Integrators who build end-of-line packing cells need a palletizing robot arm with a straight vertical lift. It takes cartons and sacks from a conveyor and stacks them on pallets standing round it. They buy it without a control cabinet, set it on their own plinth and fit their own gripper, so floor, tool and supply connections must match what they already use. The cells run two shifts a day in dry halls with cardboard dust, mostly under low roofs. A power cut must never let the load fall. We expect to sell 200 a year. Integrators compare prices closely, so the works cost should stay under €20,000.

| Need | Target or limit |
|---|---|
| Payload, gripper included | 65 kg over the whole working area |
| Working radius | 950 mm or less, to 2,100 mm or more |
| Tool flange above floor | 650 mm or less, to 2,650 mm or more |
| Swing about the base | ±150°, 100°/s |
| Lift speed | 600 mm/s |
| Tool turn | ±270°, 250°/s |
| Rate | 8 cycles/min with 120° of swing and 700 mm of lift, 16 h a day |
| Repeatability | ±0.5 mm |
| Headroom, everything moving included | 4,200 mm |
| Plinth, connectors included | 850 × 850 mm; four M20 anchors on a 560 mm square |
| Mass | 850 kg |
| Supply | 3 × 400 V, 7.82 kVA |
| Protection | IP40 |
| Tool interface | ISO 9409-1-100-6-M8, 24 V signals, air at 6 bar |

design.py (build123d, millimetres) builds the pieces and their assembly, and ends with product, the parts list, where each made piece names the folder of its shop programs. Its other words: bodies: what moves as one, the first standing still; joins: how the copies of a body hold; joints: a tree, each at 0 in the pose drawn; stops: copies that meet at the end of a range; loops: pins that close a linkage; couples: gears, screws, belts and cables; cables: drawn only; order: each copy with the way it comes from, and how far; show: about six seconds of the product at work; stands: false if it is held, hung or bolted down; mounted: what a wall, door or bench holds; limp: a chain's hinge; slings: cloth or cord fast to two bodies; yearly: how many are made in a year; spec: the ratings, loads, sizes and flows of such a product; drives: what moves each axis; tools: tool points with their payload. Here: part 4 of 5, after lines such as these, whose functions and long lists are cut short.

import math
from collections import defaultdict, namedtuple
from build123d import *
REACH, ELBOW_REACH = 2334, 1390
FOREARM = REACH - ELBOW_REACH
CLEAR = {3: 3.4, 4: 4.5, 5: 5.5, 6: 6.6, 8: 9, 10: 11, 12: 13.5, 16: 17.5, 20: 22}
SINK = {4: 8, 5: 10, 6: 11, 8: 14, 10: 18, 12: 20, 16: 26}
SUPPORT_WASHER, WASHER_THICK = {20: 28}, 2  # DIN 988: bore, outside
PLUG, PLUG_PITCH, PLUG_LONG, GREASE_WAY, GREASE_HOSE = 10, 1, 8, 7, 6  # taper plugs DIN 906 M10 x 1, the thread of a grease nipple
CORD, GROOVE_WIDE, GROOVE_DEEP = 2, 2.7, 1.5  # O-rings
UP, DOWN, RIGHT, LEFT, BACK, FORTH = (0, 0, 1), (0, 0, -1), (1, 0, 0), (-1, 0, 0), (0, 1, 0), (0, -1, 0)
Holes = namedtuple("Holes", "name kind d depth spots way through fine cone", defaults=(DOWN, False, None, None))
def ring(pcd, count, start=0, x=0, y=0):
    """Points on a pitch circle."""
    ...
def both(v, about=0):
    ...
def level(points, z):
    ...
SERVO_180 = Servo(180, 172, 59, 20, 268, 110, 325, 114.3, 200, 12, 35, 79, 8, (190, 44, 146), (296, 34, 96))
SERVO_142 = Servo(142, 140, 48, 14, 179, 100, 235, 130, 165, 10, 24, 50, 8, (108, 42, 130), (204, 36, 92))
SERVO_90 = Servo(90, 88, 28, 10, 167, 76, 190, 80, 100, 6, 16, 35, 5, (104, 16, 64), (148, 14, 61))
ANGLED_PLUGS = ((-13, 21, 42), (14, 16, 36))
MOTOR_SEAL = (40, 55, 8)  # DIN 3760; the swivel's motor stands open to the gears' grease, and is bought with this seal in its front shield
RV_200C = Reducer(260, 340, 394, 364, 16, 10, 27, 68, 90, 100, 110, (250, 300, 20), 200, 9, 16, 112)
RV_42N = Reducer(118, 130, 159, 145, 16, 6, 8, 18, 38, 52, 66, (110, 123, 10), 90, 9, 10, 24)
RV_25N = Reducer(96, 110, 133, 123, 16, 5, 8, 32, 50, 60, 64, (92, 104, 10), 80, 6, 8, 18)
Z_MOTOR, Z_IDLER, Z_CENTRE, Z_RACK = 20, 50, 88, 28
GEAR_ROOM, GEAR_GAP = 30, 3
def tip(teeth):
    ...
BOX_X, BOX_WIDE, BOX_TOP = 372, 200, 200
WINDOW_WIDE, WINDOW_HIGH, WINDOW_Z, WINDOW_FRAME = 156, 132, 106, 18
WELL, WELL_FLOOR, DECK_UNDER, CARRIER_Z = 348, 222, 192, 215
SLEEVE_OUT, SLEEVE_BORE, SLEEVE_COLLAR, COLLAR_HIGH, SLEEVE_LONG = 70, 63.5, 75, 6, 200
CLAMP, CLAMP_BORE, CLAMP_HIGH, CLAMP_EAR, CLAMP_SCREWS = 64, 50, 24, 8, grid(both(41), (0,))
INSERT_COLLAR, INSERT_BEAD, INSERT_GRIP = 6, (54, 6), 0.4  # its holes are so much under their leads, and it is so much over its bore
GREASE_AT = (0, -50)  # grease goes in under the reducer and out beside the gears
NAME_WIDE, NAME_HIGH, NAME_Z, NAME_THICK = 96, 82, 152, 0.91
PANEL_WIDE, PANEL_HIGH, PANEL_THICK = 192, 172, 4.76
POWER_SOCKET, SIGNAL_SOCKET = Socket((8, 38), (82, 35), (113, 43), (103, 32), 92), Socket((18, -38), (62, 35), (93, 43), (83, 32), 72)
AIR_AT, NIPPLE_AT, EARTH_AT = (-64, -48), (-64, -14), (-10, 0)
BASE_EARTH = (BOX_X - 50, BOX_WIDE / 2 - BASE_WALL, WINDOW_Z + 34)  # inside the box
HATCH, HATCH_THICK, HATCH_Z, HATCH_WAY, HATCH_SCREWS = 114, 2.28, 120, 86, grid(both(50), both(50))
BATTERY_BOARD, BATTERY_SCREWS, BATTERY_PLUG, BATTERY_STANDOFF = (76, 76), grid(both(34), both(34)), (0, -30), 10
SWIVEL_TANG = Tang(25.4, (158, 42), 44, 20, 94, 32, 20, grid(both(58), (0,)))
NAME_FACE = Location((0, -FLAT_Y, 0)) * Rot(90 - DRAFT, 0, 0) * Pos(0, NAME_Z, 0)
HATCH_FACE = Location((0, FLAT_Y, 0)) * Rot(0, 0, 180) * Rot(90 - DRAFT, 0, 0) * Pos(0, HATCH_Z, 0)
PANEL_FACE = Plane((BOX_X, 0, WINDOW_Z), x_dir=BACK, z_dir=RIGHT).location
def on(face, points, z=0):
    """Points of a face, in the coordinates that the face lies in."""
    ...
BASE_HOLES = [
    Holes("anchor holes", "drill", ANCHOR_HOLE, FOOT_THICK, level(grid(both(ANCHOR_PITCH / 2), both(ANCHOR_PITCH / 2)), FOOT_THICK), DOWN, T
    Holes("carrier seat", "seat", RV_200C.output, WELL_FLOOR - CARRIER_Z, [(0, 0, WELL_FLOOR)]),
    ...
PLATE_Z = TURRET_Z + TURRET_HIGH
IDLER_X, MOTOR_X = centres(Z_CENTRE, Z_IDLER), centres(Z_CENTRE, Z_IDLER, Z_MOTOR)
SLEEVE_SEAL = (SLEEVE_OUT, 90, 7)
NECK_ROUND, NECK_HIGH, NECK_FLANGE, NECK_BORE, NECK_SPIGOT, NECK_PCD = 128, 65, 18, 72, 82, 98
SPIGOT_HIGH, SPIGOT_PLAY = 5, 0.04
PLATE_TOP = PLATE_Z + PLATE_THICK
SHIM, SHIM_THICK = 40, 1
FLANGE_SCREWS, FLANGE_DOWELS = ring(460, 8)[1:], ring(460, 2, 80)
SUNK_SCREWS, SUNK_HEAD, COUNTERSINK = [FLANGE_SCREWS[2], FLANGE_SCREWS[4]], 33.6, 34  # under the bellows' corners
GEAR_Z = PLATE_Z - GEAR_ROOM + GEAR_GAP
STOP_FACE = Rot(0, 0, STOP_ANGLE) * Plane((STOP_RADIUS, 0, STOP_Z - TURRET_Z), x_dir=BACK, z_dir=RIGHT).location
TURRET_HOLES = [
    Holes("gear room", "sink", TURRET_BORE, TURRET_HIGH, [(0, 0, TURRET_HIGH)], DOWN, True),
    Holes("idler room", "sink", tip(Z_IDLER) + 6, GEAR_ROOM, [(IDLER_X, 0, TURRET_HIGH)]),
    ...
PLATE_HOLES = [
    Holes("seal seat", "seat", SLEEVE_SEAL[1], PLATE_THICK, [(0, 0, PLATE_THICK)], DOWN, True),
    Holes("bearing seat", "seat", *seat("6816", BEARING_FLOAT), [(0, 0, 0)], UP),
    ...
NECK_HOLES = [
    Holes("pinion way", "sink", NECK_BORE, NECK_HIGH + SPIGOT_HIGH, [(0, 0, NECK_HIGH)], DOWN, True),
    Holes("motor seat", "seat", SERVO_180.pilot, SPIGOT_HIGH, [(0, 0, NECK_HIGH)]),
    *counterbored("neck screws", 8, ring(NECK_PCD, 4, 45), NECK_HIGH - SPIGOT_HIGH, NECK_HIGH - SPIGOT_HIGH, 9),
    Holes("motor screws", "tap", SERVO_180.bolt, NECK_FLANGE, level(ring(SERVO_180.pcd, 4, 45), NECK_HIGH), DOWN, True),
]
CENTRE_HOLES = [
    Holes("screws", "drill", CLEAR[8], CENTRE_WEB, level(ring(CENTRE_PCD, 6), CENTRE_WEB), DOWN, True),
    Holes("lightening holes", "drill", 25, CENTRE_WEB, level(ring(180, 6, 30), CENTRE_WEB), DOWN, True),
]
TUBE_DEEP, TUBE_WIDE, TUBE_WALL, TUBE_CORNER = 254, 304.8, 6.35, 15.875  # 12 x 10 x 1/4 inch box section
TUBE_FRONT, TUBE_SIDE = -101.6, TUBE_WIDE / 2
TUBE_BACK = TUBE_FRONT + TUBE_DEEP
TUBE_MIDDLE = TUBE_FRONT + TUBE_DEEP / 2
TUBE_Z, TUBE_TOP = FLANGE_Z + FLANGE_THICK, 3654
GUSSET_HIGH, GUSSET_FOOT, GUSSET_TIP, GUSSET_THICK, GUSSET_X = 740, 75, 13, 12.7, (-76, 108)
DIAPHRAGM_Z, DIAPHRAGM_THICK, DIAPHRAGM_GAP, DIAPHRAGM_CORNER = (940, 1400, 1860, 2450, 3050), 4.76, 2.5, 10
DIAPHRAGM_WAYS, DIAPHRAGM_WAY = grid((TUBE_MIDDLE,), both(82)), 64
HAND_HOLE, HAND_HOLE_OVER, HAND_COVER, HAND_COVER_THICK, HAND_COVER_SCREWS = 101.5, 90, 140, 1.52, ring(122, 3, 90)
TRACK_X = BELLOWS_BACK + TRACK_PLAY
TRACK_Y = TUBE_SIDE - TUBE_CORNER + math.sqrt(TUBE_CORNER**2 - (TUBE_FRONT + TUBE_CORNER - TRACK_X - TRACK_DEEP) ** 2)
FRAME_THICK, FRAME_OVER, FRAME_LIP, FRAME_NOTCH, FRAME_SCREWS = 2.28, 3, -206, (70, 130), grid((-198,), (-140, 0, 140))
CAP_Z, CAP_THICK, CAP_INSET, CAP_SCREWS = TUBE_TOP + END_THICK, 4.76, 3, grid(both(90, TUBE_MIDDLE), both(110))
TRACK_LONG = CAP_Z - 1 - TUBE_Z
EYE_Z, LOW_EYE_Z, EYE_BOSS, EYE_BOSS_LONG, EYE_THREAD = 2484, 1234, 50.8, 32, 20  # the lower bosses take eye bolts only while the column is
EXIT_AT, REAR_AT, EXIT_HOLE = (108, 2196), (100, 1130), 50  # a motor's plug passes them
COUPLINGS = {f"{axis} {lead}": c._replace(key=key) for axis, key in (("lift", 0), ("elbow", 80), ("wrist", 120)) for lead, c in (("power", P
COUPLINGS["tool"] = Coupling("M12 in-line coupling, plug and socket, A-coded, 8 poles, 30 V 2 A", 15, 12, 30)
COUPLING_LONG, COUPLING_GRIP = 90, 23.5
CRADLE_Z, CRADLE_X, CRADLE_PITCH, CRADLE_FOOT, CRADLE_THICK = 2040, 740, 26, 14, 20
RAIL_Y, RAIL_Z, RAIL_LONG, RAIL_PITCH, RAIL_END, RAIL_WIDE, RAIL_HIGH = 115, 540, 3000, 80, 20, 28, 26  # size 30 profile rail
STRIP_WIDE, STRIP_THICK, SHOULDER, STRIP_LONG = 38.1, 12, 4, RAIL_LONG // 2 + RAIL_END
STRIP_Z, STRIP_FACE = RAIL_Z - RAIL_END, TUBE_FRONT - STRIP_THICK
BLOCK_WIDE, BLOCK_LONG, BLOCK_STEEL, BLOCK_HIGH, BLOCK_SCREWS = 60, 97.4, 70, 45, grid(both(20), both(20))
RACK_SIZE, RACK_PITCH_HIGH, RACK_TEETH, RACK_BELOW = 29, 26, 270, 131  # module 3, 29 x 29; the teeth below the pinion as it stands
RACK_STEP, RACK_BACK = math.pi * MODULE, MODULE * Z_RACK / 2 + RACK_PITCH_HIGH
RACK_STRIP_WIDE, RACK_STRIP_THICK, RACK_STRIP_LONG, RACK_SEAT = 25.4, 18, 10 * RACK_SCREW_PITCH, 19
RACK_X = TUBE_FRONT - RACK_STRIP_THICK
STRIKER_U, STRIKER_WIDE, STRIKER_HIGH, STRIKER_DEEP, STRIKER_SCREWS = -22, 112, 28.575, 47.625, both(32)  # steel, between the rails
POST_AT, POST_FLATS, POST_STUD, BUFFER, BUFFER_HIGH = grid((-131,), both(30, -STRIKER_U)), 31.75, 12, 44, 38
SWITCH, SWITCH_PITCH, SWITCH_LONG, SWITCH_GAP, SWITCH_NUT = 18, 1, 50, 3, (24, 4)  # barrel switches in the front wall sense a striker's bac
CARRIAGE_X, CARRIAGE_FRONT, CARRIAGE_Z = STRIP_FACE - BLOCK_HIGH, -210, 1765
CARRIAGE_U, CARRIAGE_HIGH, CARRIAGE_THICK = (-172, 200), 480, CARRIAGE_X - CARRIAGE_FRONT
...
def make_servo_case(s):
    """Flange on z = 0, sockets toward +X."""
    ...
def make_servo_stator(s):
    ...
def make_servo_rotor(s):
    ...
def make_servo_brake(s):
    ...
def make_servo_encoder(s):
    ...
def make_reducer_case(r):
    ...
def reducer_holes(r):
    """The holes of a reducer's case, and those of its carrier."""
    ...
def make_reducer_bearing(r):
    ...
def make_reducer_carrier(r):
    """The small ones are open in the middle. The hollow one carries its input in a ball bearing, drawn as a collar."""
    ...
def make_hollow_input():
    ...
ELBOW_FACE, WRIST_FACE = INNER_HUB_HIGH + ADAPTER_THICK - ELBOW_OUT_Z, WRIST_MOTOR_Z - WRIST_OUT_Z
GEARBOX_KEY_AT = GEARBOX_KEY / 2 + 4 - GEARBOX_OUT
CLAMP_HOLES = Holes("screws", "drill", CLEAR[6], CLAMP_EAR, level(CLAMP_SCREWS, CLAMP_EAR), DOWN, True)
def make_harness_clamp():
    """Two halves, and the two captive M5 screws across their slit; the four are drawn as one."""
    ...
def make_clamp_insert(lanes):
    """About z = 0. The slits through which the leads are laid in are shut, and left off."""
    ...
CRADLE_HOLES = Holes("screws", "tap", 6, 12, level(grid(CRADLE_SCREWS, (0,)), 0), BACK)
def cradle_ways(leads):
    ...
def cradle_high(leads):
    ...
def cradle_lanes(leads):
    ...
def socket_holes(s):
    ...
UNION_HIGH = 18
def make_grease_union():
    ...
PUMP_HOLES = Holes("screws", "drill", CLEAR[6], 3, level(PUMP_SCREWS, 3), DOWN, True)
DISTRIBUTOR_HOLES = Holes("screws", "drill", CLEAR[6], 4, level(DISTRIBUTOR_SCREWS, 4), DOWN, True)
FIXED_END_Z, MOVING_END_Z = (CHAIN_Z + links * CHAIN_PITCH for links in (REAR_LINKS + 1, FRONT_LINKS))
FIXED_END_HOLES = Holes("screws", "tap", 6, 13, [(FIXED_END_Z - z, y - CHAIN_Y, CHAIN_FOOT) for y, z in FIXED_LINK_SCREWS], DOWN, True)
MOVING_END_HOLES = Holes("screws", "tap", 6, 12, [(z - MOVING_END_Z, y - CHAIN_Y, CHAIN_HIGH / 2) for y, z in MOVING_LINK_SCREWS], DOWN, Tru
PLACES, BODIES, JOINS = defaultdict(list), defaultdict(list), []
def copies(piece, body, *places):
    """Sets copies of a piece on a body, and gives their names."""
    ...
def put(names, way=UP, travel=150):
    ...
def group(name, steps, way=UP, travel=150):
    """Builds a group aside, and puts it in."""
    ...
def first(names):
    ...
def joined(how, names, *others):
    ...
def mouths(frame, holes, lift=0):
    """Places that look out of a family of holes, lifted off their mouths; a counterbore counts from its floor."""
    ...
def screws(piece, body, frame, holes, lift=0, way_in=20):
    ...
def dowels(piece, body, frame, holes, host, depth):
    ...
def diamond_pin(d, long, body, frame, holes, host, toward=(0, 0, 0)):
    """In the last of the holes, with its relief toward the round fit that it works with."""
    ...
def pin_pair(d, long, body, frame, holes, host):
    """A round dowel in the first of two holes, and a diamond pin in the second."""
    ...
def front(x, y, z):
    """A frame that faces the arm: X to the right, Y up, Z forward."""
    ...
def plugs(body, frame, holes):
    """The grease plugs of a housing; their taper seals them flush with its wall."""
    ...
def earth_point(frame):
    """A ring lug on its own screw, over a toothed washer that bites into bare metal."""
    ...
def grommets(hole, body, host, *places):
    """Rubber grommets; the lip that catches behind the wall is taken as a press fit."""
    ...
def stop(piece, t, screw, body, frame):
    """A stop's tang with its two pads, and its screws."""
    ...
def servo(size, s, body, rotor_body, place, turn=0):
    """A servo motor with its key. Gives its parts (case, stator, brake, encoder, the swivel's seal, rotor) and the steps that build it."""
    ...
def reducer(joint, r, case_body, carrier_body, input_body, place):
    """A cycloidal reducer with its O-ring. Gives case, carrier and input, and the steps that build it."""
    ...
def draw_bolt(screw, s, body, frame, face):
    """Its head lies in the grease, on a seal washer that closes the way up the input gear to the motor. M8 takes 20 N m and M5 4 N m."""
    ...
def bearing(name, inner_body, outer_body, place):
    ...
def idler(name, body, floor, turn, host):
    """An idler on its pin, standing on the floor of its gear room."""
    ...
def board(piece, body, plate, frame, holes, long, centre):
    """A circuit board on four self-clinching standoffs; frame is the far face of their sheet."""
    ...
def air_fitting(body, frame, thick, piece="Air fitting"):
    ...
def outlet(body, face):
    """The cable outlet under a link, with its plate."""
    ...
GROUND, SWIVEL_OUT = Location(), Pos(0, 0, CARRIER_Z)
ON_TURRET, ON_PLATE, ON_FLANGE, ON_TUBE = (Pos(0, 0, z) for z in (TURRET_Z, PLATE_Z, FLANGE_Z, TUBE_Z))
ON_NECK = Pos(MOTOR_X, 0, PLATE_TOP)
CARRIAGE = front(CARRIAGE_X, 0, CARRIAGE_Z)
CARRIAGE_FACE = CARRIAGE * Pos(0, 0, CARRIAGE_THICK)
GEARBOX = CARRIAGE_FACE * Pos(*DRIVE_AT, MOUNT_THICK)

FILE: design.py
INNER, OUTER = Pos(-ELBOW_REACH, 0, INNER_Z), Pos(-ELBOW_REACH, 0, OUTER_Z)
ELBOW_OUT, WRIST_OUT, ON_DRUM = INNER * Pos(0, 0, ELBOW_OUT_Z), OUTER * Pos(-FOREARM, 0, WRIST_OUT_Z), OUTER * Pos(-FOREARM, 0, DRUM_Z)


def flange_screws(s):
    return Holes("screws", "drill", CLEAR[s.bolt], s.flange, level(ring(s.pcd, 4, 45), s.flange))


def harness_clamp(body, place, ways):
    """A clamp with its insert, whose holes stand in the leads' lanes."""
    middle = (place * Pos(0, 0, CLAMP_HIGH / 2)).position
    return copies("Harness clamp", body, place) + copies(f"Clamp insert {ways}", body, Pos(middle) * Rot(0, 0, 90))


def through_hand_hole(names, rise):
    """The way to a place on a diaphragm."""
    return {"put": list(names), "path": [[0, 0, rise], [TUBE_DEEP, 0, 0]]}


def bellows(name, body, low, high):
    """A bellows between its two frames, each given as body and height. It slides down its guides from the column's open top."""
    frames = [copies("Bellows frame", on_body, Pos(0, 0, z)) for on_body, z in (low, high)]
    folds = copies(name, body, Pos(0, 0, low[1] + FRAME_THICK))
    joined("glue", folds, *frames[0], *frames[1])
    return group(name.lower(), [first(frames[0]), put(folds, UP, 20), put(frames[1], UP, 20)], UP, round(CAP_Z - low[1]) + 20)


def chain_bends(lift):
    """The angle at each pin of the cable chain: its bend runs along it at half the lift's pace."""
    start = REAR_LINKS - lift / 2 / CHAIN_PITCH
    turned_by = [CHAIN_BEND * min(max(k - 0.5 - start, 0), BEND_LINKS) for k in range(REAR_LINKS + BEND_LINKS + FRONT_LINKS + 1)]
    return [b - a for a, b in zip(turned_by, turned_by[1:])]


# ---- base and swivel
base = copies("Base", "base", GROUND)
UNDER_DECK = Pos(0, 0, DECK_UNDER) * Rot(180, 0, 0)
swivel_reducer, steps = reducer("Swivel", RV_200C, "column", "base", "centre gear", SWIVEL_OUT)
steps += [put(copies("Sleeve O-ring", "base", SWIVEL_OUT * Pos(0, 0, 5 + GROOVE_WIDE / 2)), DOWN, 20)]
ORDER = [
    first(base),
    screws("Grease union M10x1", "base", GROUND, named(BASE_HOLES, "grease inlet"), way_in=DECK_UNDER + 20),
    put(harness_clamp("base", UNDER_DECK, 12), DOWN, DECK_UNDER + 20),
    screws("Screw M6x16", "base", UNDER_DECK, CLAMP_HOLES, way_in=DECK_UNDER),
    put(joined("glue", copies("Foot seal", "base", GROUND), *base), DOWN, 20),
    put(sleeve := copies("Cable sleeve", "base", Pos(0, 0, CARRIER_Z - COLLAR_HIGH))),
    diamond_pin(10, 20, "base", GROUND, named(BASE_HOLES, "carrier dowel"), base),
    *group("swivel reducer", steps, UP, 260),
    screws("Screw M16x110", "base", SWIVEL_OUT, named(reducer_holes(RV_200C)[1], "screws heads")),
    put(centre_gear := copies("Centre gear", "centre gear", Pos(0, 0, GEAR_Z))),
    screws("Screw M8x25", "centre gear", Pos(0, 0, GEAR_Z), named(CENTRE_HOLES, "screws")),
    put(top_bearing := bearing("6816", "centre gear", "column", ON_PLATE), UP, 60),
    put(turret := copies("Turret", "column", ON_TURRET)),
    diamond_pin(8, 20, "column", ON_TURRET, named(TURRET_HOLES, "plate dowel"), turret, (IDLER_X, 0, 0)),
]
swivel_idler, steps = idler("swivel idler", "column", Pos(IDLER_X, 0, PLATE_Z - GEAR_ROOM), 0, turret)
ORDER += [
    *steps,
    put(turret_plate := copies("Turret plate", "column", ON_PLATE)),
    screws("Screw M10x100", "column", ON_PLATE, named(PLATE_HOLES, "case screws heads")),
    screws("Screw M8x25", "column", ON_PLATE, named(PLATE_HOLES, "tail screws heads")),
    put(joined("press", copies("Sleeve seal", "column", Pos(0, 0, PLATE_TOP) * Rot(180, 0, 0)), *turret_plate), UP, 40),
    grommets(SLEEVE_BORE, "base", sleeve, Pos(0, 0, CARRIER_Z - COLLAR_HIGH + SLEEVE_LONG)),
    *plugs("column", ON_TURRET, TURRET_HOLES),
    *stop("Swivel stop", SWIVEL_TANG, "Screw M20x55", "column", ON_TURRET * STOP_FACE),
]
joined("press", top_bearing[:1], swivel_reducer[2])
SWIVEL_MOTOR = ON_NECK * Pos(0, 0, NECK_HIGH) * Rot(0, 0, 90)
swivel_motor, steps = servo("Swivel", SERVO_180, "column", "swivel rotor", SWIVEL_MOTOR, -90)
swivel_pinion = copies("Swivel pinion", "swivel rotor", Pos(MOTOR_X, 0, GEAR_Z))
steps += [put(swivel_pinion, DOWN, 90), screws("Screw M8x40", "swivel rotor", Pos(MOTOR_X, 0, GEAR_Z), Holes("screw", "sink", SINK[8], 9, [(0, 0, 0)], UP))]
swivel_drive = [put(copies("Motor neck", "column", ON_NECK)), screws("Screw M8x65", "column", ON_NECK, named(NECK_HOLES, "neck screws heads")),
                *group("swivel motor", steps), screws("Screw M12x35", "column", SWIVEL_MOTOR, flange_screws(SERVO_180))]

# ---- column: a MIG groove weld at the tube's foot, and fillet, plug and stitch welds, with the flange bolted flat on the jig. The weldment is stress-relieved on it and straightened to 1 mm,
# and then its seats are machined square to the foot; no step names the stress relief
flange, tube = copies("Column flange", "column", ON_FLANGE), copies("Column tube", "column", ON_TUBE)
near_gussets = copies("Gusset", "column", *[Plane((x + GUSSET_THICK / 2, -TUBE_SIDE, TUBE_Z), x_dir=FORTH, z_dir=LEFT).location for x in GUSSET_X])
far_gussets = copies("Gusset", "column", *[Plane((x - GUSSET_THICK / 2, TUBE_SIDE, TUBE_Z), x_dir=BACK, z_dir=RIGHT).location for x in GUSSET_X])
diaphragms = copies("Diaphragm", "column", *[Pos(0, 0, z - DIAPHRAGM_THICK) for z in DIAPHRAGM_Z])
rail_strips = copies("Rail strip", "column", *[front(TUBE_FRONT, y, STRIP_Z + k * STRIP_LONG) for y in both(RAIL_Y) for k in (0, 1)])
rack_strips = copies("Rack strip", "column", *[front(TUBE_FRONT, -RACK_BACK, RACK_Z + k * RACK_STRIP_LONG) for k in (0, 1)])
ON_END, ON_CAP = Pos(0, 0, TUBE_TOP), Pos(0, 0, CAP_Z)
end_plate = copies("End plate", "column", ON_END)
EYES = [Plane((0, side * TUBE_SIDE, z), x_dir=RIGHT, z_dir=(0, side, 0)).location for side in (-1, 1) for z in (EYE_Z, LOW_EYE_Z)]
eye_bosses = copies("Eye boss", "column", *EYES)
bellows_guides = copies("Bellows guide", "column", Pos(TRACK_X, -TRACK_Y, TUBE_Z + TRACK_LONG) * Rot(180, 0, 0), Pos(TRACK_X, TRACK_Y, TUBE_Z))
joined("weld", flange + near_gussets + far_gussets + diaphragms + rail_strips + rack_strips + end_plate + eye_bosses + bellows_guides, *tube)
joined("weld", near_gussets + far_gussets, *flange)
plug_welds = []
for face, tabs in WALL_FACES:
    welds = [joined("weld", copies("Plug weld", "column", *[ON_TUBE * face * Pos(u, v) for u in tabs]), name) for name, v in zip(diaphragms, PLUG_WELD_HEIGHTS)]
    plug_welds.append(put(sum(welds, []), Plane(face).z_dir, 20))
ORDER += [
    *pin_pair(10, 35, "column", ON_PLATE, named(PLATE_HOLES, "column dowels"), turret_plate),
    put(copies("Levelling shim", "column", *[Pos(x, y, PLATE_TOP) for x, y in FLANGE_SCREWS]), UP, 20),
    *group("column", [first(flange), put(tube), *[put([name], UP, TUBE_TOP - z + 20) for name, z in zip(diaphragms, DIAPHRAGM_Z)],
                      *plug_welds, put(end_plate),
                      *[put([name], LEFT) for name in rack_strips + rail_strips], put(near_gussets, FORTH), put(far_gussets, BACK),
                      put(bellows_guides[:1], FORTH), put(bellows_guides[1:], BACK), put(eye_bosses[:2], FORTH), put(eye_bosses[2:], BACK)]),
    put(copies("Washer M16", "column", *mouths(ON_FLANGE, named(FLANGE_HOLES, "screws"))), UP, 20),
    screws("Screw M16x40", "column", ON_FLANGE, named(FLANGE_HOLES, "screws"), 3),
    screws("Sunk screw M16x35", "column", ON_FLANGE, named(FLANGE_HOLES, "sunk screws"), (SUNK_HEAD - COUNTERSINK) / 2),
    *swivel_drive,
    *[put(copies("Eye bolt", "column", place * Pos(0, 0, EYE_BOSS_LONG)), Plane(place).z_dir, 50) for place in EYES[::2]],
    *[grommets(EXIT_HOLE, "column", tube, *mouths(ON_TUBE, named(TUBE_HOLES, name))) for name in ("harness exit", "motor cable exit")],
]
CLAMPED, CLAMP_WAYS = (DIAPHRAGM_Z[0], DIAPHRAGM_Z[2]), (12, 9)
for name, z in zip(diaphragms, DIAPHRAGM_Z):
    if z in CLAMPED:
        ORDER += [through_hand_hole(harness_clamp("column", Pos(0, 0, z), CLAMP_WAYS[CLAMPED.index(z)]), HAND_HOLE_OVER - CLAMP_HIGH / 2),
                  *[through_hand_hole(copies("Screw M6x16", "column", place), HAND_HOLE_OVER) for place in mouths(Pos(0, 0, z), CLAMP_HOLES)]]
    else:
        ORDER += [through_hand_hole(joined("press", copies(f"Grommet {EXIT_HOLE}", "column", Pos(0, 0, z)), name), HAND_HOLE_OVER)]
SWITCH_OUT = TUBE_FRONT - CARRIAGE_X - STRIKER_DEEP - SWITCH_GAP
ORDER += [put(copies(piece, "column", *mouths(ON_TUBE, named(TUBE_HOLES, "switches"), out)), LEFT, SWITCH_LONG + 20) for piece, out in (("Limit switch", SWITCH_OUT), ("Switch nut", 0))]
for y in both(RAIL_Y):  # each rail, and the rack, is pushed against its shoulder while its screws are tightened
    ORDER += [put(copies("Rail", "column", front(STRIP_FACE, y, RAIL_Z)), LEFT), screws("Screw M8x25", "column", front(STRIP_FACE, y, RAIL_Z), RAIL_HOLES[1])]
for v in BLOCK_V:
    blocks = copies("Guide block", "carriage", *[front(STRIP_FACE, y, CARRIAGE_Z + v) for y in both(RAIL_Y)])
    ORDER += [{"put": blocks, "path": [[0, 0, RAIL_Z + RAIL_LONG + BLOCK_LONG / 2 + 10 - CARRIAGE_Z - v], [-150, 0, 0]]}]
ON_RACK = front(RACK_X, -RACK_BACK, RACK_Z)
ORDER += [put(rack := copies("Rack", "column", ON_RACK), LEFT), screws("Screw M8x30", "column", ON_RACK, RACK_HOLES[1])]
buffers = []
for z, turn in ((TUBE_Z, 0), (TUBE_TOP, 180)):
    posts = [Pos(x, y, z) * Rot(0, turn, 0) for x, y in POST_AT]
    buffers += copies("Lift buffer", "column", *[post * Pos(0, 0, POST_LONG) for post in posts])
    ORDER += [{"put": names, "path": [list(Plane(posts[0]).z_dir * (POST_STUD + 22)), [-150, 0, 0]]} for names in (copies("Buffer post", "column", *posts), buffers[-2:])]

# ---- carriage and bellows
carriage_plate = copies("Carriage plate", "carriage", CARRIAGE)
ON_STRIKERS = [CARRIAGE * Pos(STRIKER_U, v) * Rot(180, 0, 0) for v in STRIKER_V]
strikers = copies("Striker", "carriage", *ON_STRIKERS)
LOWER_BELLOWS, UPPER_BELLOWS = CARRIAGE_Z - TUBE_Z - 2 * FRAME_THICK, CAP_Z - CARRIAGE_Z - CARRIAGE_HIGH - 2 * FRAME_THICK
ORDER += [
    *bellows("Lower bellows", "column", ("column", TUBE_Z), ("carriage", CARRIAGE_Z - FRAME_THICK)),
    *group("carriage", [
        first(carriage_plate),
        put(strikers, RIGHT, 30),
        *[screws("Screw M12x60", "carriage", place, STRIKER_HOLES[1]) for place in ON_STRIKERS],
        dowels("Dowel 10x35", "carriage", CARRIAGE, named(CARRIAGE_HOLES, "pivot dowel"), carriage_plate, 23),
        *pin_pair(10, 35, "carriage", CARRIAGE, named(CARRIAGE_HOLES, "link dowels"), carriage_plate),
    ], LEFT),
    screws("Screw M8x50", "carriage", CARRIAGE, named(CARRIAGE_HOLES, "block screws heads")),
    *bellows("Upper bellows", "carriage", ("carriage", CARRIAGE_Z + CARRIAGE_HIGH), ("column", CAP_Z - FRAME_THICK)),
    put(copies("Top cap", "column", ON_CAP)),
    screws("Button screw M6x12", "column", ON_END, named(END_HOLES, "cap screws"), CAP_THICK),
    screws("Screw M5x12", "column", ON_FLANGE, named(FLANGE_HOLES, "frame screws"), FRAME_THICK),
    *[screws("Screw M5x12", "carriage", CARRIAGE, named(CARRIAGE_HOLES, end + " frame screws"), FRAME_THICK) for end in ("lower", "upper")],
    screws("Screw M5x8", "column", ON_CAP, CAP_HOLES[0], FRAME_THICK),
]

for side, u, inward, out in (("far", CARRIAGE_U[0], 1, BACK), ("near", CARRIAGE_U[1], -1, FORTH)):
    on_lip = CARRIAGE * Plane((u, CARRIAGE_HIGH / 2, SKIRT_W[0]), x_dir=(0, inward, 0), z_dir=(inward, 0, 0)).location
    skirt = copies("Skirt", "carriage", CARRIAGE * Plane((min(u, u - inward * SKIRT_THICK), 0, 0), x_dir=BACK, z_dir=RIGHT).location)
    steps = [first(copies("Skirt lip", "carriage", on_lip)), put(skirt, out, 20), screws("Button screw M5x6", "carriage", on_lip, SKIRT_LIP_HOLES, SKIRT_THICK)]
    ORDER += [*group(side + " skirt", steps, out, 60), screws("Button screw M5x12", "carriage", CARRIAGE, named(CARRIAGE_HOLES, side + " skirt screws"), SKIRT_THICK)]

# ---- lift drive: the jack screw swings the pinion in to 0.1 of backlash, and then the plate's screws are tightened
gearbox = copies("Gearbox case", "carriage", GEARBOX) + copies("Gearbox output", "lift pinion", GEARBOX) + copies("Gearbox input", "lift rotor", GEARBOX)
ON_PINION = GEARBOX * Pos(0, 0, -GEARBOX_SHOULDER - PINION_LONG)
ON_JACK = CARRIAGE * Pos(JACK_U, 0) * Rot(90, 0, 0)
LIFT_MOTOR = GEARBOX * Pos(0, 0, GEARBOX_LONG)
lift_motor, motor_steps = servo("Lift", SERVO_142, "carriage", "lift rotor", LIFT_MOTOR)
steps = [
    first(gearbox),
    put(joined("press", copies("Key 12x8x70", "lift pinion", GEARBOX * Pos(0, 0, GEARBOX_KEY_AT)), gearbox[1]), Plane(GEARBOX).x_dir, 20),
    put(copies("Gearbox plate", "carriage", CARRIAGE_FACE), RIGHT, 120),
    screws("Screw M10x30", "carriage", CARRIAGE_FACE, named(MOUNT_HOLES, "gearbox screws")),
    put(lift_pinion := copies("Lift pinion", "lift pinion", ON_PINION), RIGHT, 100),
    put(copies("End washer", "lift pinion", ON_PINION), RIGHT, 20),
    put(copies("Screw M12x30", "lift pinion", ON_PINION * Rot(180, 0, 0)), RIGHT, 50),
]
ORDER += [
    *group("gearbox", steps, LEFT),
    put(copies("Jack block", "carriage", ON_JACK), DOWN, 30),
    screws("Screw M6x25", "carriage", ON_JACK, named(JACK_HOLES, "screws")),
    screws("Set screw M8x25", "carriage", ON_JACK, named(JACK_HOLES, "jack screw"), 25 - JACK_THICK - MOUNT_V[0]),
    put(copies("Nut M8", "carriage", *mouths(ON_JACK, named(JACK_HOLES, "jack screw"))), DOWN, 30),
    put(copies("Washer M10", "carriage", *mouths(CARRIAGE_FACE, named(MOUNT_HOLES, "screws"))), LEFT, 20),
    screws("Screw M10x35", "carriage", CARRIAGE_FACE, named(MOUNT_HOLES, "screws"), WASHER_THICK),
    *group("lift motor", motor_steps, LEFT, 80),
    screws("Screw M10x30", "carriage", LIFT_MOTOR, flange_screws(SERVO_142)),
]

# ---- inner link and elbow
inner_link = copies("Inner link", "carriage", INNER)
ON_ADAPTER = INNER * Pos(0, 0, INNER_HUB_HIGH)
ELBOW_MOTOR = ON_ADAPTER * Pos(0, 0, ADAPTER_THICK)
elbow_reducer, reducer_steps = reducer("Elbow", RV_42N, "carriage", "outer link", "elbow rotor", ELBOW_OUT)
elbow_motor, motor_steps = servo("Elbow", SERVO_142, "carriage", "elbow rotor", ELBOW_MOTOR)
steps = [
    first(inner_link),
    *group("elbow reducer", reducer_steps, DOWN, 240),
    screws("Screw M6x35", "carriage", ELBOW_OUT, reducer_holes(RV_42N)[0][0]),
    put(adapter := copies("Elbow adapter", "carriage", ON_ADAPTER), UP, 50),
    screws("Screw M8x25", "carriage", ON_ADAPTER, named(ADAPTER_HOLES, "hub screws heads")),
    put(joined("press", copies("Elbow seal", "carriage", ELBOW_MOTOR * Pos(0, 0, -SPIGOT_HIGH - 8) * Rot(180, 0, 0)), *adapter), UP, 40),
    *group("elbow motor", motor_steps, UP, 80),
    screws("Screw M10x30", "carriage", ELBOW_MOTOR, flange_screws(SERVO_142)),
    *draw_bolt("Screw M8x160", SERVO_142, "elbow rotor", ELBOW_OUT, ELBOW_FACE),
    *plugs("carriage", INNER, INNER_HOLES),
    *stop("Elbow stop", ELBOW_TANG, "Button screw M10x25", "carriage", INNER * ELBOW_STOP_FACE),
    grommets(GROMMET_HOLE, "carriage", inner_link, INNER * Pos(GROMMET_X, 0, INNER_TOP - SKIM)),
    *outlet("carriage", INNER * Pos(OUTLET_X, 0, INNER_UNDER + SKIM)),
]
ORDER += [
    *group("inner link", steps, LEFT),
    screws("Screw M12x40", "carriage", INNER, Holes("screws", "drill", CLEAR[12], ROOT_SEAT, [(INNER_LONG - ROOT_SEAT, y, z) for y, z in ROOT_SCREWS], RIGHT), way_in=ROOT_RIB_LONG + 40),
    put(copies("Cable gland", "carriage", *mouths(INNER, named(INNER_HOLES, "gland thread"))), FORTH, 30),
]

# ---- outer link and wrist
outer_link = copies("Outer link", "outer link", OUTER)
WRIST_MOTOR, ON_TERMINAL = OUTER * Pos(-FOREARM, 0, WRIST_MOTOR_Z), OUTER * Pos(TERMINAL_X, 0, TERMINAL_Z)
wrist_reducer, reducer_steps = reducer("Wrist", RV_25N, "outer link", "drum", "wrist rotor", WRIST_OUT)
wrist_motor, motor_steps = servo("Wrist", SERVO_90, "outer link", "wrist rotor", WRIST_MOTOR)
PLACES["Wrist reducer carrier"][0] *= Rot(0, 0, DRUM_TURN)
terminal_plate, drum = copies("Terminal plate", "outer link", ON_TERMINAL), copies("Drum", "drum", ON_DRUM)
plate_screws = named(OUTER_HOLES, "terminal plate screws")
steps = [
    first(outer_link),
    *group("wrist reducer", reducer_steps, DOWN, 130),
    screws("Screw M5x30", "outer link", WRIST_OUT, reducer_holes(RV_25N)[0][0]),
    put(joined("press", copies("Wrist seal", "outer link", WRIST_MOTOR * Pos(0, 0, -SPIGOT_HIGH - 8) * Rot(180, 0, 0)), *outer_link), UP, 130),
    *group("wrist motor", motor_steps, UP, 150),
    screws("Screw M6x20", "outer link", WRIST_MOTOR, flange_screws(SERVO_90)),
    *draw_bolt("Screw M5x65", SERVO_90, "wrist rotor", WRIST_OUT, WRIST_FACE),
    *plugs("outer link", OUTER, OUTER_HOLES),
    *group("drum", [first(drum), diamond_pin(6, 16, "drum", ON_DRUM, named(DRUM_HOLES, "carrier dowel"), drum), *plugs("drum", ON_DRUM, DRUM_HOLES)], DOWN, 80),
    screws("Screw M8x30", "drum", ON_DRUM, named(DRUM_HOLES, "carrier screws heads")),
    *group("terminal plate", [first(terminal_plate), *board("Terminal board", "outer link", terminal_plate, ON_TERMINAL, TERMINAL_BOARD_SCREWS, 6, TERMINAL_AT),
                              *air_fitting("outer link", ON_TERMINAL * Pos(*TERMINAL_AIR), TERMINAL_THICK),
                              grommets(LEAD_HOLE, "outer link", terminal_plate, ON_TERMINAL * Pos(*TERMINAL_LEAD, TERMINAL_THICK))], UP, 40),
    screws("Button screw M4x8", "outer link", OUTER, plate_screws._replace(spots=plate_screws.spots[1:3]), TERMINAL_THICK),
    screws("Pillar M4x25", "outer link", OUTER, plate_screws._replace(spots=plate_screws.spots[::3]), TERMINAL_THICK),
    *outlet("outer link", OUTER * Pos(OUTER_OUTLET_X, 0, OUTER_UNDER + SKIM)),
    diamond_pin(8, 20, "outer link", OUTER, named(OUTER_HOLES, "carrier dowel"), outer_link),
]
ORDER += [
    *group("outer link", steps, DOWN, 60),
    put(copies("Washer M10", "outer link", *mouths(OUTER, named(OUTER_HOLES, "carrier screw seats"))), DOWN, OUTER_HUB_HIGH),
    screws("Screw M10x40", "outer link", OUTER, named(OUTER_HOLES, "carrier screw seats"), WASHER_THICK),
    put(copies("Hub cover", "outer link", OUTER * Pos(0, 0, HUB_COVER_SUNK - OUTER_HUB_HIGH - HUB_COVER_THICK)), DOWN, 30),
    screws("Button screw M4x8", "outer link", OUTER, named(OUTER_HOLES, "cover screws"), HUB_COVER_THICK),
]

# ---- oiler, chain, connector panel
ON_PUMP, ON_DISTRIBUTOR = CARRIAGE_FACE * Pos(*PUMP_AT), CARRIAGE_FACE * Pos(*DISTRIBUTOR_AT)
ON_CHAIN = [Plane((CHAIN_X + CHAIN_RADIUS, CHAIN_Y, FIXED_END_Z), x_dir=DOWN, z_dir=RIGHT).location]
for bend in [*chain_bends(0), 0]:
    ON_CHAIN.append(ON_CHAIN[-1] * Pos(CHAIN_PITCH, 0) * Rot(0, bend, 0))
LINKS = [f"link {k + 1}" for k in range(len(ON_CHAIN) - 2)]
BRACKET_HOLES = named(CARRIAGE_HOLES, "bracket screws")
panel = copies("Connector panel", "base", PANEL_FACE)
SOCKETS = {"Power socket": POWER_SOCKET, "Signal socket": SIGNAL_SOCKET}
ON_EARTH, ON_BASE_EARTH = PANEL_FACE * Pos(*EARTH_AT) * Rot(180, 0, 0), Plane(BASE_EARTH, x_dir=LEFT, z_dir=FORTH).location
hatch, HATCH_OUTSIDE = copies("Battery hatch", "base", HATCH_FACE), HATCH_FACE * Pos(0, 0, HATCH_THICK) * Rot(180, 0, 0)
fixed_bracket = copies("Fixed bracket", "column", Pos(FIXED_X, -TUBE_SIDE, FIXED_TOP - FIXED_HIGH))
moving_bracket = copies("Moving bracket", "carriage", Pos(MOVING_X - BRACKET_THICK, -MOVING_OUT, MOVING_TOP))
ORDER += [
    put([copies(f"Oil pump {part}", "carriage", ON_PUMP)[0] for part in ("body", "tank", "cap", "lever")], LEFT),
    screws("Screw M6x16", "carriage", ON_PUMP, PUMP_HOLES),
    put(copies("Oil distributor", "carriage", ON_DISTRIBUTOR), LEFT),
    screws("Screw M6x16", "carriage", ON_DISTRIBUTOR, DISTRIBUTOR_HOLES),
    *group("fixed bracket", [first(fixed_bracket), grommets("{}x{}".format(*FIXED_WINDOW), "column", fixed_bracket, Plane((FIXED_X, *FIXED_WINDOW_AT), x_dir=BACK, z_dir=RIGHT).location)], FORTH),
    screws("Screw M6x12", "column", ON_TUBE, named(TUBE_HOLES, "bracket screws"), BRACKET_THICK),
    put(copies("Bracket spacer", "carriage", *mouths(CARRIAGE, BRACKET_HOLES)), FORTH, 60),
    *group("moving bracket", [first(moving_bracket), grommets("{}x{}".format(*MOVING_WINDOW), "carriage", moving_bracket, Plane((MOVING_X, *MOVING_WINDOW_AT), x_dir=BACK, z_dir=RIGHT).location)], FORTH, 260),
    screws("Screw M8x70", "carriage", CARRIAGE, BRACKET_HOLES, MOVING_SPACER_LONG + BRACKET_THICK),
    put(copies("Fixed chain end", "column", ON_CHAIN[0]), DOWN),
    screws("Screw M6x16", "column", ON_CHAIN[0], FIXED_END_HOLES, BRACKET_THICK),
    put(copies("Moving chain end", "carriage", ON_CHAIN[-1]), DOWN, 600),
    screws("Screw M6x16", "carriage", ON_CHAIN[-1], MOVING_END_HOLES, BRACKET_THICK),
    *[{"put": copies("Chain link", link, place), "in_place": "opened"} for link, place in zip(LINKS, ON_CHAIN[1:])],  # the links snap together on the bench
    *earth_point(ON_BASE_EARTH),
    *group("connector panel", [
        first(panel),
        *[put(copies(name, "base", PANEL_FACE * Pos(*s.at, PANEL_THICK)), RIGHT, 40) for name, s in SOCKETS.items()],
        *[screws("Screw M4x8", "base", PANEL_FACE * Pos(*s.at, PANEL_THICK), socket_holes(s), way_in=40) for s in SOCKETS.values()],
        *air_fitting("base", PANEL_FACE * Pos(*AIR_AT), PANEL_THICK),
        *air_fitting("base", PANEL_FACE * Pos(*NIPPLE_AT), PANEL_THICK, "Grease nipple"),
        *earth_point(ON_EARTH),
    ], RIGHT, 60),
    screws("Button screw M5x12", "base", GROUND, named(BASE_HOLES, "panel screws"), PANEL_THICK),
    *group("battery hatch", [first(hatch), *board("Battery board", "base", hatch, HATCH_OUTSIDE, BATTERY_SCREWS, BATTERY_STANDOFF, (0, 0))], Plane(HATCH_FACE).z_dir, 60),
    screws("Button screw M4x8", "base", GROUND, named(BASE_HOLES, "hatch screws"), HATCH_THICK),
    put(copies("Name plate", "base", NAME_FACE), Plane(NAME_FACE).z_dir, 40),
    screws("Button screw M3x6", "base", GROUND, named(BASE_HOLES, "name plate screws"), NAME_THICK),
]


# ================================================================ harness
# The controller's cabinet takes 3 x 400 V, 7.82 kVA, and holds the fuses and the braking resistor. Its stop button and gate switch take the torque off all four drives and drop the brakes.
# 400 V: one servo drive for each motor, through the power socket. Swivel 7 A (21 peak) and lift 6 A (18) on 4 x 1.5 mm2, each through a module of 3 x 40 A;
#   elbow 4 A (12) on 4 x 1.5 mm2 and wrist 2 A (6) on 4 x 0.75 mm2, through a module of 6 x 16 A.
# 24 V, 5 A: the four brakes (1.3 A at most, a pair in each motor cable, one output each), on 8 of the 12 contacts of the power socket's fourth module;
#   both limit switches (10 mA, controller inputs); the tool's valves and sensors (1 A, terminal board, whose outer terminals are left free for the user's gripper).
# 5 V, 0.2 A from each drive: its motor's encoder. Each encoder cable has four pairs: supply, data, back-up, and the motor's thermal protector, which goes to its drive's input.
# The signal socket's 42 contacts: 4 x 7 for encoders, protectors and shields, 4 for the switches, 8 for the tool; 2 are spare.
# 3.4 V from the battery board, on the back-up pairs, keeps the four turn counts while the cabinet is off. Either of its two cells does it alone, so they are changed one at a time.
# Each lead is gripped under the base's deck and on the first and third diaphragms, and twists freely on the axis between the lower two. Those in the chain are a set of their own, between couplings
#   in the column and in the inner link, with the sockets on the cabinet's side; a coupling passes every hole on its way, and grommets, inserts and gland are split.
# Earth: from the power socket to a lug on the connector panel, to one on the base, and in each motor cable. Air: 6 bar, from the union on the panel to the one on the outer link.
HARNESS = {"swivel power": 10, "lift power": 10, "elbow power": 9, "wrist power": 7, "swivel encoder": 6, "lift encoder": 6, "elbow encoder": 6, "wrist encoder": 6, "tool": 5, "air": 6, "low switch": 4, "high switch": 4}
POWER = [name for name in HARNESS if "power" in name]
SIGNAL = [name for name in HARNESS if name not in POWER and name != "air"]
SWIVEL_PAIR, LIFT_PAIR, ELBOW_PAIR, WRIST_PAIR = ([f"{joint} power", f"{joint} encoder"] for joint in ("swivel", "lift", "elbow", "wrist"))
IN_OUTER = [*WRIST_PAIR, "tool", "air"]
IN_INNER = ELBOW_PAIR + IN_OUTER
IN_CHAIN = LIFT_PAIR + IN_INNER


def row(names, pitch):
    return {name: ((k - (len(names) - 1) / 2) * pitch, 0) for k, name in enumerate(names)}


def bundle(names, pcd):
    return dict(zip(names, ring(pcd, len(names))))


def station(body, at, way, lanes, across=BACK):
    """A place that cables pass side by side, each in its lane."""
    plane = Plane(at, x_dir=across, z_dir=way)
    return {name: [body, [round(v, 2) for v in plane.from_local_coords(lane)], [round(v, 3) for v in plane.z_dir]] for name, lane in lanes.items()}


def single(name, body, at, way):
    return {name: [body, [round(v, 2) for v in at], list(way)]}


def plugged(pair, body, motor, s, lead):
    """The ends of a motor's two cables, straight into its sockets."""
    way = [round(-v) for v in Plane(motor).x_dir]
    return [single(name, body, (motor * Pos(end + out, 0, z)).position, way) for name, (z, _, end) in zip(pair, (s.power, s.signal)) for out in (lead, 0)]


def hose(body, d, finish, frame, corners):
    """A lead that runs straight from corner to corner, with bends of four diameters."""
    points = [(frame * Pos(*c)).position for c in corners]
    through = []
    for k, (a, b) in enumerate(zip(points, points[1:])):
        way = (b - a).normalized()
        ends = (a + way * 4 * d * (k > 0), b - way * 4 * d * (k < len(points) - 2))
        through += [[body, [round(v, 2) for v in p], [round(v, 3) for v in way]] for p in ends[: 1 + ((ends[1] - ends[0]).length > 1)]]
    return {"d": d, "finish": finish, "through": through}


SOCKET_BACK, INSERT_END = PANEL_THICK - 14, CLAMP_HIGH / 2 + INSERT_COLLAR + 1
IN_SLEEVE = {**bundle(POWER, 17), **bundle([*SIGNAL, "air"], 38)}
IN_EXIT = {"lift power": (0, 0), **bundle(IN_CHAIN[1:], 24)}
IN_GLAND, IN_OUTLET, SIDE_BY_SIDE = bundle(IN_INNER, 17), bundle(IN_OUTER, 12), row(IN_CHAIN, 10)
UP_COLUMN = {name: IN_SLEEVE[name] for name in [*IN_CHAIN, "high switch"]}
GLAND_X, GLAND_Z = GLAND_AT[0] - ELBOW_REACH, INNER_Z + GLAND_AT[1]
INNER_FLOOR, OUTER_FLOOR = INNER_Z + INNER_UNDER + INNER_WALL, OUTER_Z + OUTER_UNDER + OUTER_WALL
INNER_OUTLET, OUTER_OUTLET, GROMMET = (x - ELBOW_REACH for x in (OUTLET_X, OUTER_OUTLET_X, GROMMET_X))
TERMINAL_TOP, TERMINAL_LEAD_X = OUTER_Z + TERMINAL_Z, TERMINAL_X + TERMINAL_LEAD[0] - ELBOW_REACH
POWER_BACK, SIGNAL_BACK = on(PANEL_FACE, [s.at for s in SOCKETS.values()], SOCKET_BACK)
COLUMN_CRADLE = Plane((TUBE_BACK - TUBE_WALL, 0, CRADLE_Z), x_dir=BACK, z_dir=UP)
LINK_CRADLE = Plane((CRADLE_X - ELBOW_REACH, 0, INNER_FLOOR + 1), x_dir=FORTH, z_dir=LEFT)


def coupled(names, body, frame, wall, side, door, out):
    """Sets a cradle on a wall, and on one side of it the leads' couplings, all through the opening at door. Gives the stations at both ends of the couplings."""
    lanes, way = cradle_lanes(names), frame.z_dir

    def fetched(copy, start, pull):
        along = way * (door - start).dot(way)
        return {"put": copy, "path": [list(move) for move in (pull, door - start - along, along - pull, Vector(out) * TUBE_DEEP) if move.length]}

    cradle = copies(f"Cradle {cradle_ways(names)}", body, frame.location)
    ORDER.extend([fetched(cradle, frame.from_local_coords((0, cradle_high(names) / 2)), Vector()), screws("Button screw M6x16", body, frame.location, CRADLE_HOLES, wall)])
    for name, place in [(name, frame.location * Pos(*lane, side * COUPLING_GRIP)) for name, lane in lanes.items() if name in COUPLINGS]:
        ORDER.append(fetched(joined("clamp", copies(f"{name.capitalize()} coupling", body, place), *cradle), place.position, way * side * (COUPLING_LONG + 5)))
    return [station(body, frame.origin + way * along, way, lanes, frame.x_dir) for along in both(COUPLING_LONG / 2 + 2, side * COUPLING_GRIP)]


ROUTE = [
    # base, swivel and column
    station("base", POWER_BACK, LEFT, row(POWER, 18)),
    station("base", SIGNAL_BACK, LEFT, row(SIGNAL, 7)),
    single("air", "base", on(PANEL_FACE, [AIR_AT], -14)[0], LEFT),
    station("base", (90, 0, 80), LEFT, IN_SLEEVE),
    *[station("base", (0, 0, z), UP, IN_SLEEVE) for z in both(INSERT_END, DECK_UNDER - CLAMP_HIGH / 2)],
    *[station("column", (0, 0, z), UP, IN_SLEEVE) for z in both(INSERT_END, CLAMPED[0] + CLAMP_HIGH / 2)],
    station("column", (TUBE_BACK - 16, *REAR_AT), RIGHT, row(SWIVEL_PAIR, 12)),
    station("column", (TUBE_BACK + 10, *REAR_AT), RIGHT, row(SWIVEL_PAIR, 12)),
    station("column", (MOTOR_X - 20, 200, SWIVEL_MOTOR.position.Z + SERVO_180.length + 40), DOWN, row(SWIVEL_PAIR[::-1], 14)),
    *plugged(SWIVEL_PAIR, "column", SWIVEL_MOTOR, SERVO_180, 8),
    single("low switch", "column", (TUBE_MIDDLE / 2, 44, CLAMPED[0] + 70), BACK),
    single("low switch", "column", (*DIAPHRAGM_WAYS[1], CLAMPED[0]), DOWN),
    *[station("column", (0, 0, z), UP, UP_COLUMN) for z in (DIAPHRAGM_Z[1], *both(INSERT_END, CLAMPED[1] + CLAMP_HIGH / 2))],
    *[single("high switch", "column", (0, 0, z), UP) for z in DIAPHRAGM_Z[3:]],
    *[single(name, "column", at, way) for name, z, side in zip(("low switch", "high switch"), SWITCH_Z, (1, -1)) for at, way in (
        ((TUBE_FRONT + SWITCH_LONG + 40, -STRIKER_U, z + 40 * side), (0, 0, -side)), ((TUBE_FRONT - SWITCH_OUT + SWITCH_LONG, -STRIKER_U, z), LEFT))],

    *coupled(IN_CHAIN, "column", COLUMN_CRADLE, TUBE_WALL, 1, Vector(TUBE_MIDDLE, 0, CLAMPED[1] + HAND_HOLE_OVER), RIGHT),
    station("column", (EXIT_AT[0], -80, EXIT_AT[1] - 20), (0, -3, 2), IN_EXIT, RIGHT),
    station("column", (EXIT_AT[0], 12 - TUBE_SIDE, EXIT_AT[1]), FORTH, IN_EXIT, RIGHT),
    station("column", (EXIT_AT[0], FIXED_WINDOW_AT[0] + 46, EXIT_AT[1]), FORTH, IN_EXIT, RIGHT),
    station("column", (FIXED_X - BRACKET_THICK, *FIXED_WINDOW_AT), LEFT, IN_EXIT, FORTH),
    # chain
    station("column", (CHAIN_X + CHAIN_RADIUS, CHAIN_Y, CHAIN_TOP), DOWN, SIDE_BY_SIDE),
    *[station(link, (place * Pos(CHAIN_PITCH / 2, 0)).position, Plane(place).x_dir, SIDE_BY_SIDE) for link, place in zip(LINKS, ON_CHAIN[1:])],
    station("carriage", (CHAIN_X - CHAIN_RADIUS, CHAIN_Y, CHAIN_TOP - 6), UP, SIDE_BY_SIDE),
    # lift motor
    station("carriage", (CHAIN_X - CHAIN_RADIUS, CHAIN_Y + 22, CHAIN_TOP + 60), BACK, row(LIFT_PAIR, 12), RIGHT),
    station("carriage", (CHAIN_X - CHAIN_RADIUS, CHAIN_Y + 72, CHAIN_TOP), DOWN, row(LIFT_PAIR, 12), RIGHT),
    station("carriage", (CHAIN_X - CHAIN_RADIUS, CHAIN_Y + 72, CARRIAGE_Z + DRIVE_AT[1] + 70), DOWN, row(LIFT_PAIR, 12), RIGHT),
    station("carriage", (CHAIN_X - CHAIN_RADIUS - 80, CHAIN_Y + 90, CARRIAGE_Z + DRIVE_AT[1]), LEFT, row(LIFT_PAIR, 12), UP),
    station("carriage", (LIFT_MOTOR.position.X - 50, CHAIN_Y + 100, CARRIAGE_Z + DRIVE_AT[1]), LEFT, row(LIFT_PAIR, 12), UP),
    *plugged(LIFT_PAIR, "carriage", LIFT_MOTOR, SERVO_142, 8),
    # inner link
    station("carriage", (CHAIN_X - CHAIN_RADIUS + 4, MOVING_WINDOW_AT[0] - 38, MOVING_WINDOW_AT[1] + 4), BACK, IN_GLAND, RIGHT),
    station("carriage", (MOVING_X, *MOVING_WINDOW_AT), LEFT, IN_GLAND),
    station("carriage", (GLAND_X, MOVING_WINDOW_AT[0] + 44, GLAND_Z), BACK, IN_GLAND, RIGHT),
    station("carriage", (GLAND_X, 14 - GLAND_Y, GLAND_Z), BACK, IN_GLAND, RIGHT),
    station("carriage", (GLAND_X - 55, 10, GLAND_Z - 10), LEFT, IN_GLAND),
    *coupled(IN_INNER[::-1], "carriage", LINK_CRADLE, INNER_WALL + 1 - SKIM, -1, (INNER * Pos(INNER_WINDOWS[2], 0, INNER_SILL + 36)).position, FORTH),
    station("carriage", (INNER_OUTLET + 150, 0, INNER_FLOOR + 10), LEFT, row(IN_INNER, 11)),
    station("carriage", (GROMMET + 60, -22, INNER_FLOOR + 10), LEFT, row(ELBOW_PAIR, 11)),
    station("carriage", (GROMMET, -8, INNER_FLOOR + 70), UP, row(ELBOW_PAIR, 11)),
    station("carriage", (GROMMET, 0, INNER_Z + INNER_TOP - 14), UP, row(ELBOW_PAIR, 11)),
    station("carriage", (GROMMET, 0, ELBOW_MOTOR.position.Z + 50), UP, row(ELBOW_PAIR, 11)),
    single("elbow encoder", "carriage", (GROMMET - 8, 8, ELBOW_MOTOR.position.Z + 130), UP),
    *plugged(ELBOW_PAIR, "carriage", ELBOW_MOTOR, SERVO_142, 8),
    # the loop under the elbow
    station("carriage", (INNER_OUTLET + 36, 0, INNER_FLOOR + 36), LEFT, IN_OUTLET),
    station("carriage", (INNER_OUTLET, 0, INNER_FLOOR), DOWN, IN_OUTLET),
    station("carriage", (INNER_OUTLET, 0, INNER_FLOOR - 70), DOWN, IN_OUTLET),
    station("outer link", (OUTER_OUTLET, 0, OUTER_FLOOR - 70), UP, IN_OUTLET),
    station("outer link", (OUTER_OUTLET, 0, OUTER_FLOOR - 4), UP, IN_OUTLET),
    # outer link
    station("outer link", (OUTER_OUTLET - 34, 0, OUTER_FLOOR + 30), LEFT, IN_OUTLET),
    station("outer link", (OUTER_OUTLET - 140, 0, OUTER_FLOOR + 8), LEFT, row(IN_OUTER, 10)),
    station("outer link", (TERMINAL_LEAD_X + 50, 0, OUTER_FLOOR + 8), LEFT, row(IN_OUTER, 10)),
    single("air", "outer link", (TERMINAL_LEAD_X, TERMINAL_AIR[1], OUTER_FLOOR + 58), UP),
    single("air", "outer link", (TERMINAL_LEAD_X, TERMINAL_AIR[1], TERMINAL_TOP - 14), UP),
    single("tool", "outer link", (TERMINAL_LEAD_X, TERMINAL_LEAD[1], OUTER_FLOOR + 58), UP),
    single("tool", "outer link", (TERMINAL_LEAD_X, TERMINAL_LEAD[1], TERMINAL_TOP - 4), UP),
    single("tool", "outer link", (TERMINAL_LEAD_X - 18, TERMINAL_LEAD[1], TERMINAL_TOP + 14), LEFT),
    station("outer link", (240 - REACH, 0, OUTER_FLOOR + 8), LEFT, row(WRIST_PAIR, 10)),
    station("outer link", (96 - REACH, 0, WRIST_MOTOR.position.Z + 22), LEFT, row(WRIST_PAIR, 27)),
    *[single(name, "outer link", (WRIST_MOTOR * Pos(end - d / 2, y, height)).position, UP)
      for name, (z, d, end), (y, _, long) in zip(WRIST_PAIR, (SERVO_90.power, SERVO_90.signal), ANGLED_PLUGS) for height in (50, z - d / 2 - long)],
]
# Oil: from the pump to the distributor, and through the carriage's window to the four guide blocks and the pinion; the sixth outlet is blanked.
OIL_W, OIL_BEHIND, OIL_PORT_W = CARRIAGE_THICK + 14, -12, -10
OIL_OUT = [(DISTRIBUTOR_AT[0] + u, DISTRIBUTOR_AT[1] + v, OIL_W) for u, v in OUTLETS]
LOWER_PORT, UPPER_PORT = BLOCK_V[0] + BLOCK_LONG / 2, BLOCK_V[1] - BLOCK_LONG / 2


def oil_line(corners):
    return hose("carriage", OIL_LINE, "clear", CARRIAGE, corners)


def oil_feed(outlet, lane, v, across, end):
    """From an outlet through the window at (lane, v), down behind the plate to the height across, over in its hollow, and on to the end."""
    u = OIL_OUT[outlet][0]
    over = [(u, v, OIL_W)] * (u != lane)
    return oil_line([OIL_OUT[outlet], *over, (lane, v, OIL_W), (lane, v, OIL_BEHIND), (lane, HOLLOW_V[1] - 4, OIL_BEHIND), (lane, across, 0), (end[0], across, 0), end])


CABLES = [
    *[{"d": d, "finish": "#2a62c9 plastic" if name == "air" else "black rubber", "through": [s[name] for s in ROUTE if name in s]} for name, d in HARNESS.items()],
    hose("base", 4, "#9bc53d plastic", PANEL_FACE, [(44, POWER_SOCKET.at[1], SOCKET_BACK), (44, POWER_SOCKET.at[1], -44), (44, EARTH_AT[1], -44), (44, EARTH_AT[1], -3.1), (EARTH_AT[0] + 19, EARTH_AT[1], -3.1)]),
    hose("base", 4, "#9bc53d plastic", ON_BASE_EARTH, [(BASE_EARTH[0] - BOX_X - SOCKET_BACK, 0, 47), (50, 0, 47), (50, 0, 3.1), (19, 0, 3.1)]),
    hose("base", 4, "black rubber", GROUND, [*on(HATCH_OUTSIDE, [BATTERY_PLUG], BATTERY_STANDOFF + 8), *on(HATCH_OUTSIDE, [BATTERY_PLUG], 120), (200, 44, SIGNAL_BACK[2]), (SIGNAL_BACK[0], 44, SIGNAL_BACK[2])]),
    hose("base", GREASE_HOSE, "clear", GROUND, [(*GREASE_AT, DECK_UNDER - UNION_HIGH), (*GREASE_AT, WINDOW_Z + NIPPLE_AT[1]), *on(PANEL_FACE, [NIPPLE_AT], -120), *on(PANEL_FACE, [NIPPLE_AT], -14)]),
    oil_line([(PUMP_AT[0] - 27, DISTRIBUTOR_AT[1] - 8, OIL_W), (36, DISTRIBUTOR_AT[1] - 8, OIL_W), (36, DISTRIBUTOR_AT[1] + 83, OIL_W), (DISTRIBUTOR_AT[0] + 64, DISTRIBUTOR_AT[1] + 83, OIL_W)]),
    oil_feed(0, -68, 418, 180, (-RAIL_Y, LOWER_PORT, OIL_PORT_W)),
    oil_feed(1, -51, 424, 200, (RAIL_Y, LOWER_PORT, OIL_PORT_W)),
    oil_feed(2, OIL_OUT[2][0], 434, 320, (-RAIL_Y, UPPER_PORT, OIL_PORT_W)),
    oil_feed(3, OIL_OUT[3][0], 434, 180, (DRIVE_AT[0], DRIVE_AT[1] + tip(Z_RACK) / 2 + 3, CARRIAGE_X - RACK_X + RACK_SIZE / 2)),
    oil_feed(4, OIL_OUT[4][0], 434, 320, (RAIL_Y, UPPER_PORT, OIL_PORT_W)),
]
# The hand holes are closed once the harness is in.
ORDER += [put(copies("Hand hole cover", "column", *[ON_TUBE * face for face in HAND_HOLE_FACES]), RIGHT, 30), screws("Button screw M4x8", "column", ON_TUBE, named(TUBE_HOLES, "cover screws"), HAND_COVER_THICK)]
# So is the terminal board.
ON_TERMINAL_PLATE = ON_TERMINAL * Pos(0, 0, TERMINAL_THICK)
terminal_cover = copies("Terminal cover", "outer link", ON_TERMINAL_PLATE)
ORDER += [
    *group("terminal cover", [first(terminal_cover), grommets(LEAD_HOLE, "outer link", terminal_cover, *mouths(ON_TERMINAL_PLATE, named(TERMINAL_COVER_HOLES, "grommets")))], UP, 40),
    screws("Button screw M4x8", "outer link", ON_TERMINAL_PLATE, named(TERMINAL_COVER_HOLES, "screws")),
]


def placed(piece, shape):
    return [place * shape for place in PLACES[piece]]


if __name__ == "__main__":
    assembly = Compound(children=[
        *placed("Base", make_base()),  # Base
        *placed("Foot seal", make_foot_seal()),  # Foot seal
        *placed("Grease union M10x1", make_grease_union()),  # Grease union M10x1
        *placed("Harness clamp", make_harness_clamp()),  # Harness clamp
        *placed("Clamp insert 12", make_clamp_insert(IN_SLEEVE)),  # Clamp insert 12
        *placed("Clamp insert 9", make_clamp_insert(UP_COLUMN)),  # Clamp insert 9
        *placed("Swivel reducer case", make_reducer_case(RV_200C)),  # Swivel reducer case
        *placed("Swivel main bearing", make_reducer_bearing(RV_200C)),  # Swivel main bearing
        *placed("Swivel reducer carrier", make_reducer_carrier(RV_200C)),  # Swivel reducer carrier
        *placed("Swivel reducer input", make_hollow_input()),  # Swivel reducer input
        *placed("Swivel O-ring", make_o_ring(RV_200C.body - 2 * GROOVE_DEEP)),  # Swivel O-ring
        *placed("Sleeve O-ring", make_o_ring(SLEEVE_OUT)),  # Sleeve O-ring
        *placed("Cable sleeve", make_cable_sleeve()),  # Cable sleeve
        *placed("Centre gear", make_centre_gear()),  # Centre gear
        *placed("Bearing 6816 inner ring", make_floating_inner_ring("6816")),  # Bearing 6816 inner ring
        *placed("Bearing 6816 outer ring", make_floating_outer_ring("6816")),  # Bearing 6816 outer ring
        *placed("Turret", make_turret()),  # Turret
        *placed("Idler pin", make_idler_pin()),  # Idler pin
        *placed("Idler", make_idler()),  # Idler
        *placed("Bearing 6004 inner ring", make_inner_ring("6004")),  # Bearing 6004 inner ring
        *placed("Bearing 6004 outer ring", make_outer_ring("6004")),  # Bearing 6004 outer ring
        *placed("Support washer 20", make_support_washer(20)),  # Support washer 20
        *placed("Turret plate", make_turret_plate()),  # Turret plate
        *placed("Sleeve seal", make_lip_seal(*SLEEVE_SEAL)),  # Sleeve seal
        *placed("Swivel stop", make_swivel_stop()),  # Swivel stop
        *placed("Stop pad", make_stop_pad()),  # Stop pad
        *placed("Swivel motor case", make_servo_case(SERVO_180)),  # Swivel motor case
        *placed("Swivel motor stator", make_servo_stator(SERVO_180)),  # Swivel motor stator
        *placed("Swivel motor brake", make_servo_brake(SERVO_180)),  # Swivel motor brake
        *placed("Swivel motor encoder", make_servo_encoder(SERVO_180)),  # Swivel motor encoder
        *placed("Swivel motor seal", make_lip_seal(*MOTOR_SEAL)),  # Swivel motor seal
        *placed("Swivel motor rotor", make_servo_rotor(SERVO_180)),  # Swivel motor rotor
        *placed("Swivel pinion", make_swivel_pinion()),  # Swivel pinion
        *placed("Motor neck", make_motor_neck()),  # Motor neck
        *placed("Column flange", make_column_flange()),  # Column flange
        *placed("Levelling shim", make_ring(17, SHIM, SHIM_THICK)),  # Levelling shim
        *placed("Column tube", make_column_tube()),  # Column tube
        *placed("Plug weld", make_plug_weld()),  # Plug weld
        *placed("Bellows guide", make_bellows_guide()),  # Bellows guide
        *placed("Gusset", make_gusset()),  # Gusset
        *placed("Diaphragm", make_diaphragm()),  # Diaphragm
        *placed("Hand hole cover", make_hand_hole_cover()),  # Hand hole cover
        *placed("Rail strip", make_rail_strip()),  # Rail strip
        *placed("Rack strip", make_rack_strip()),  # Rack strip
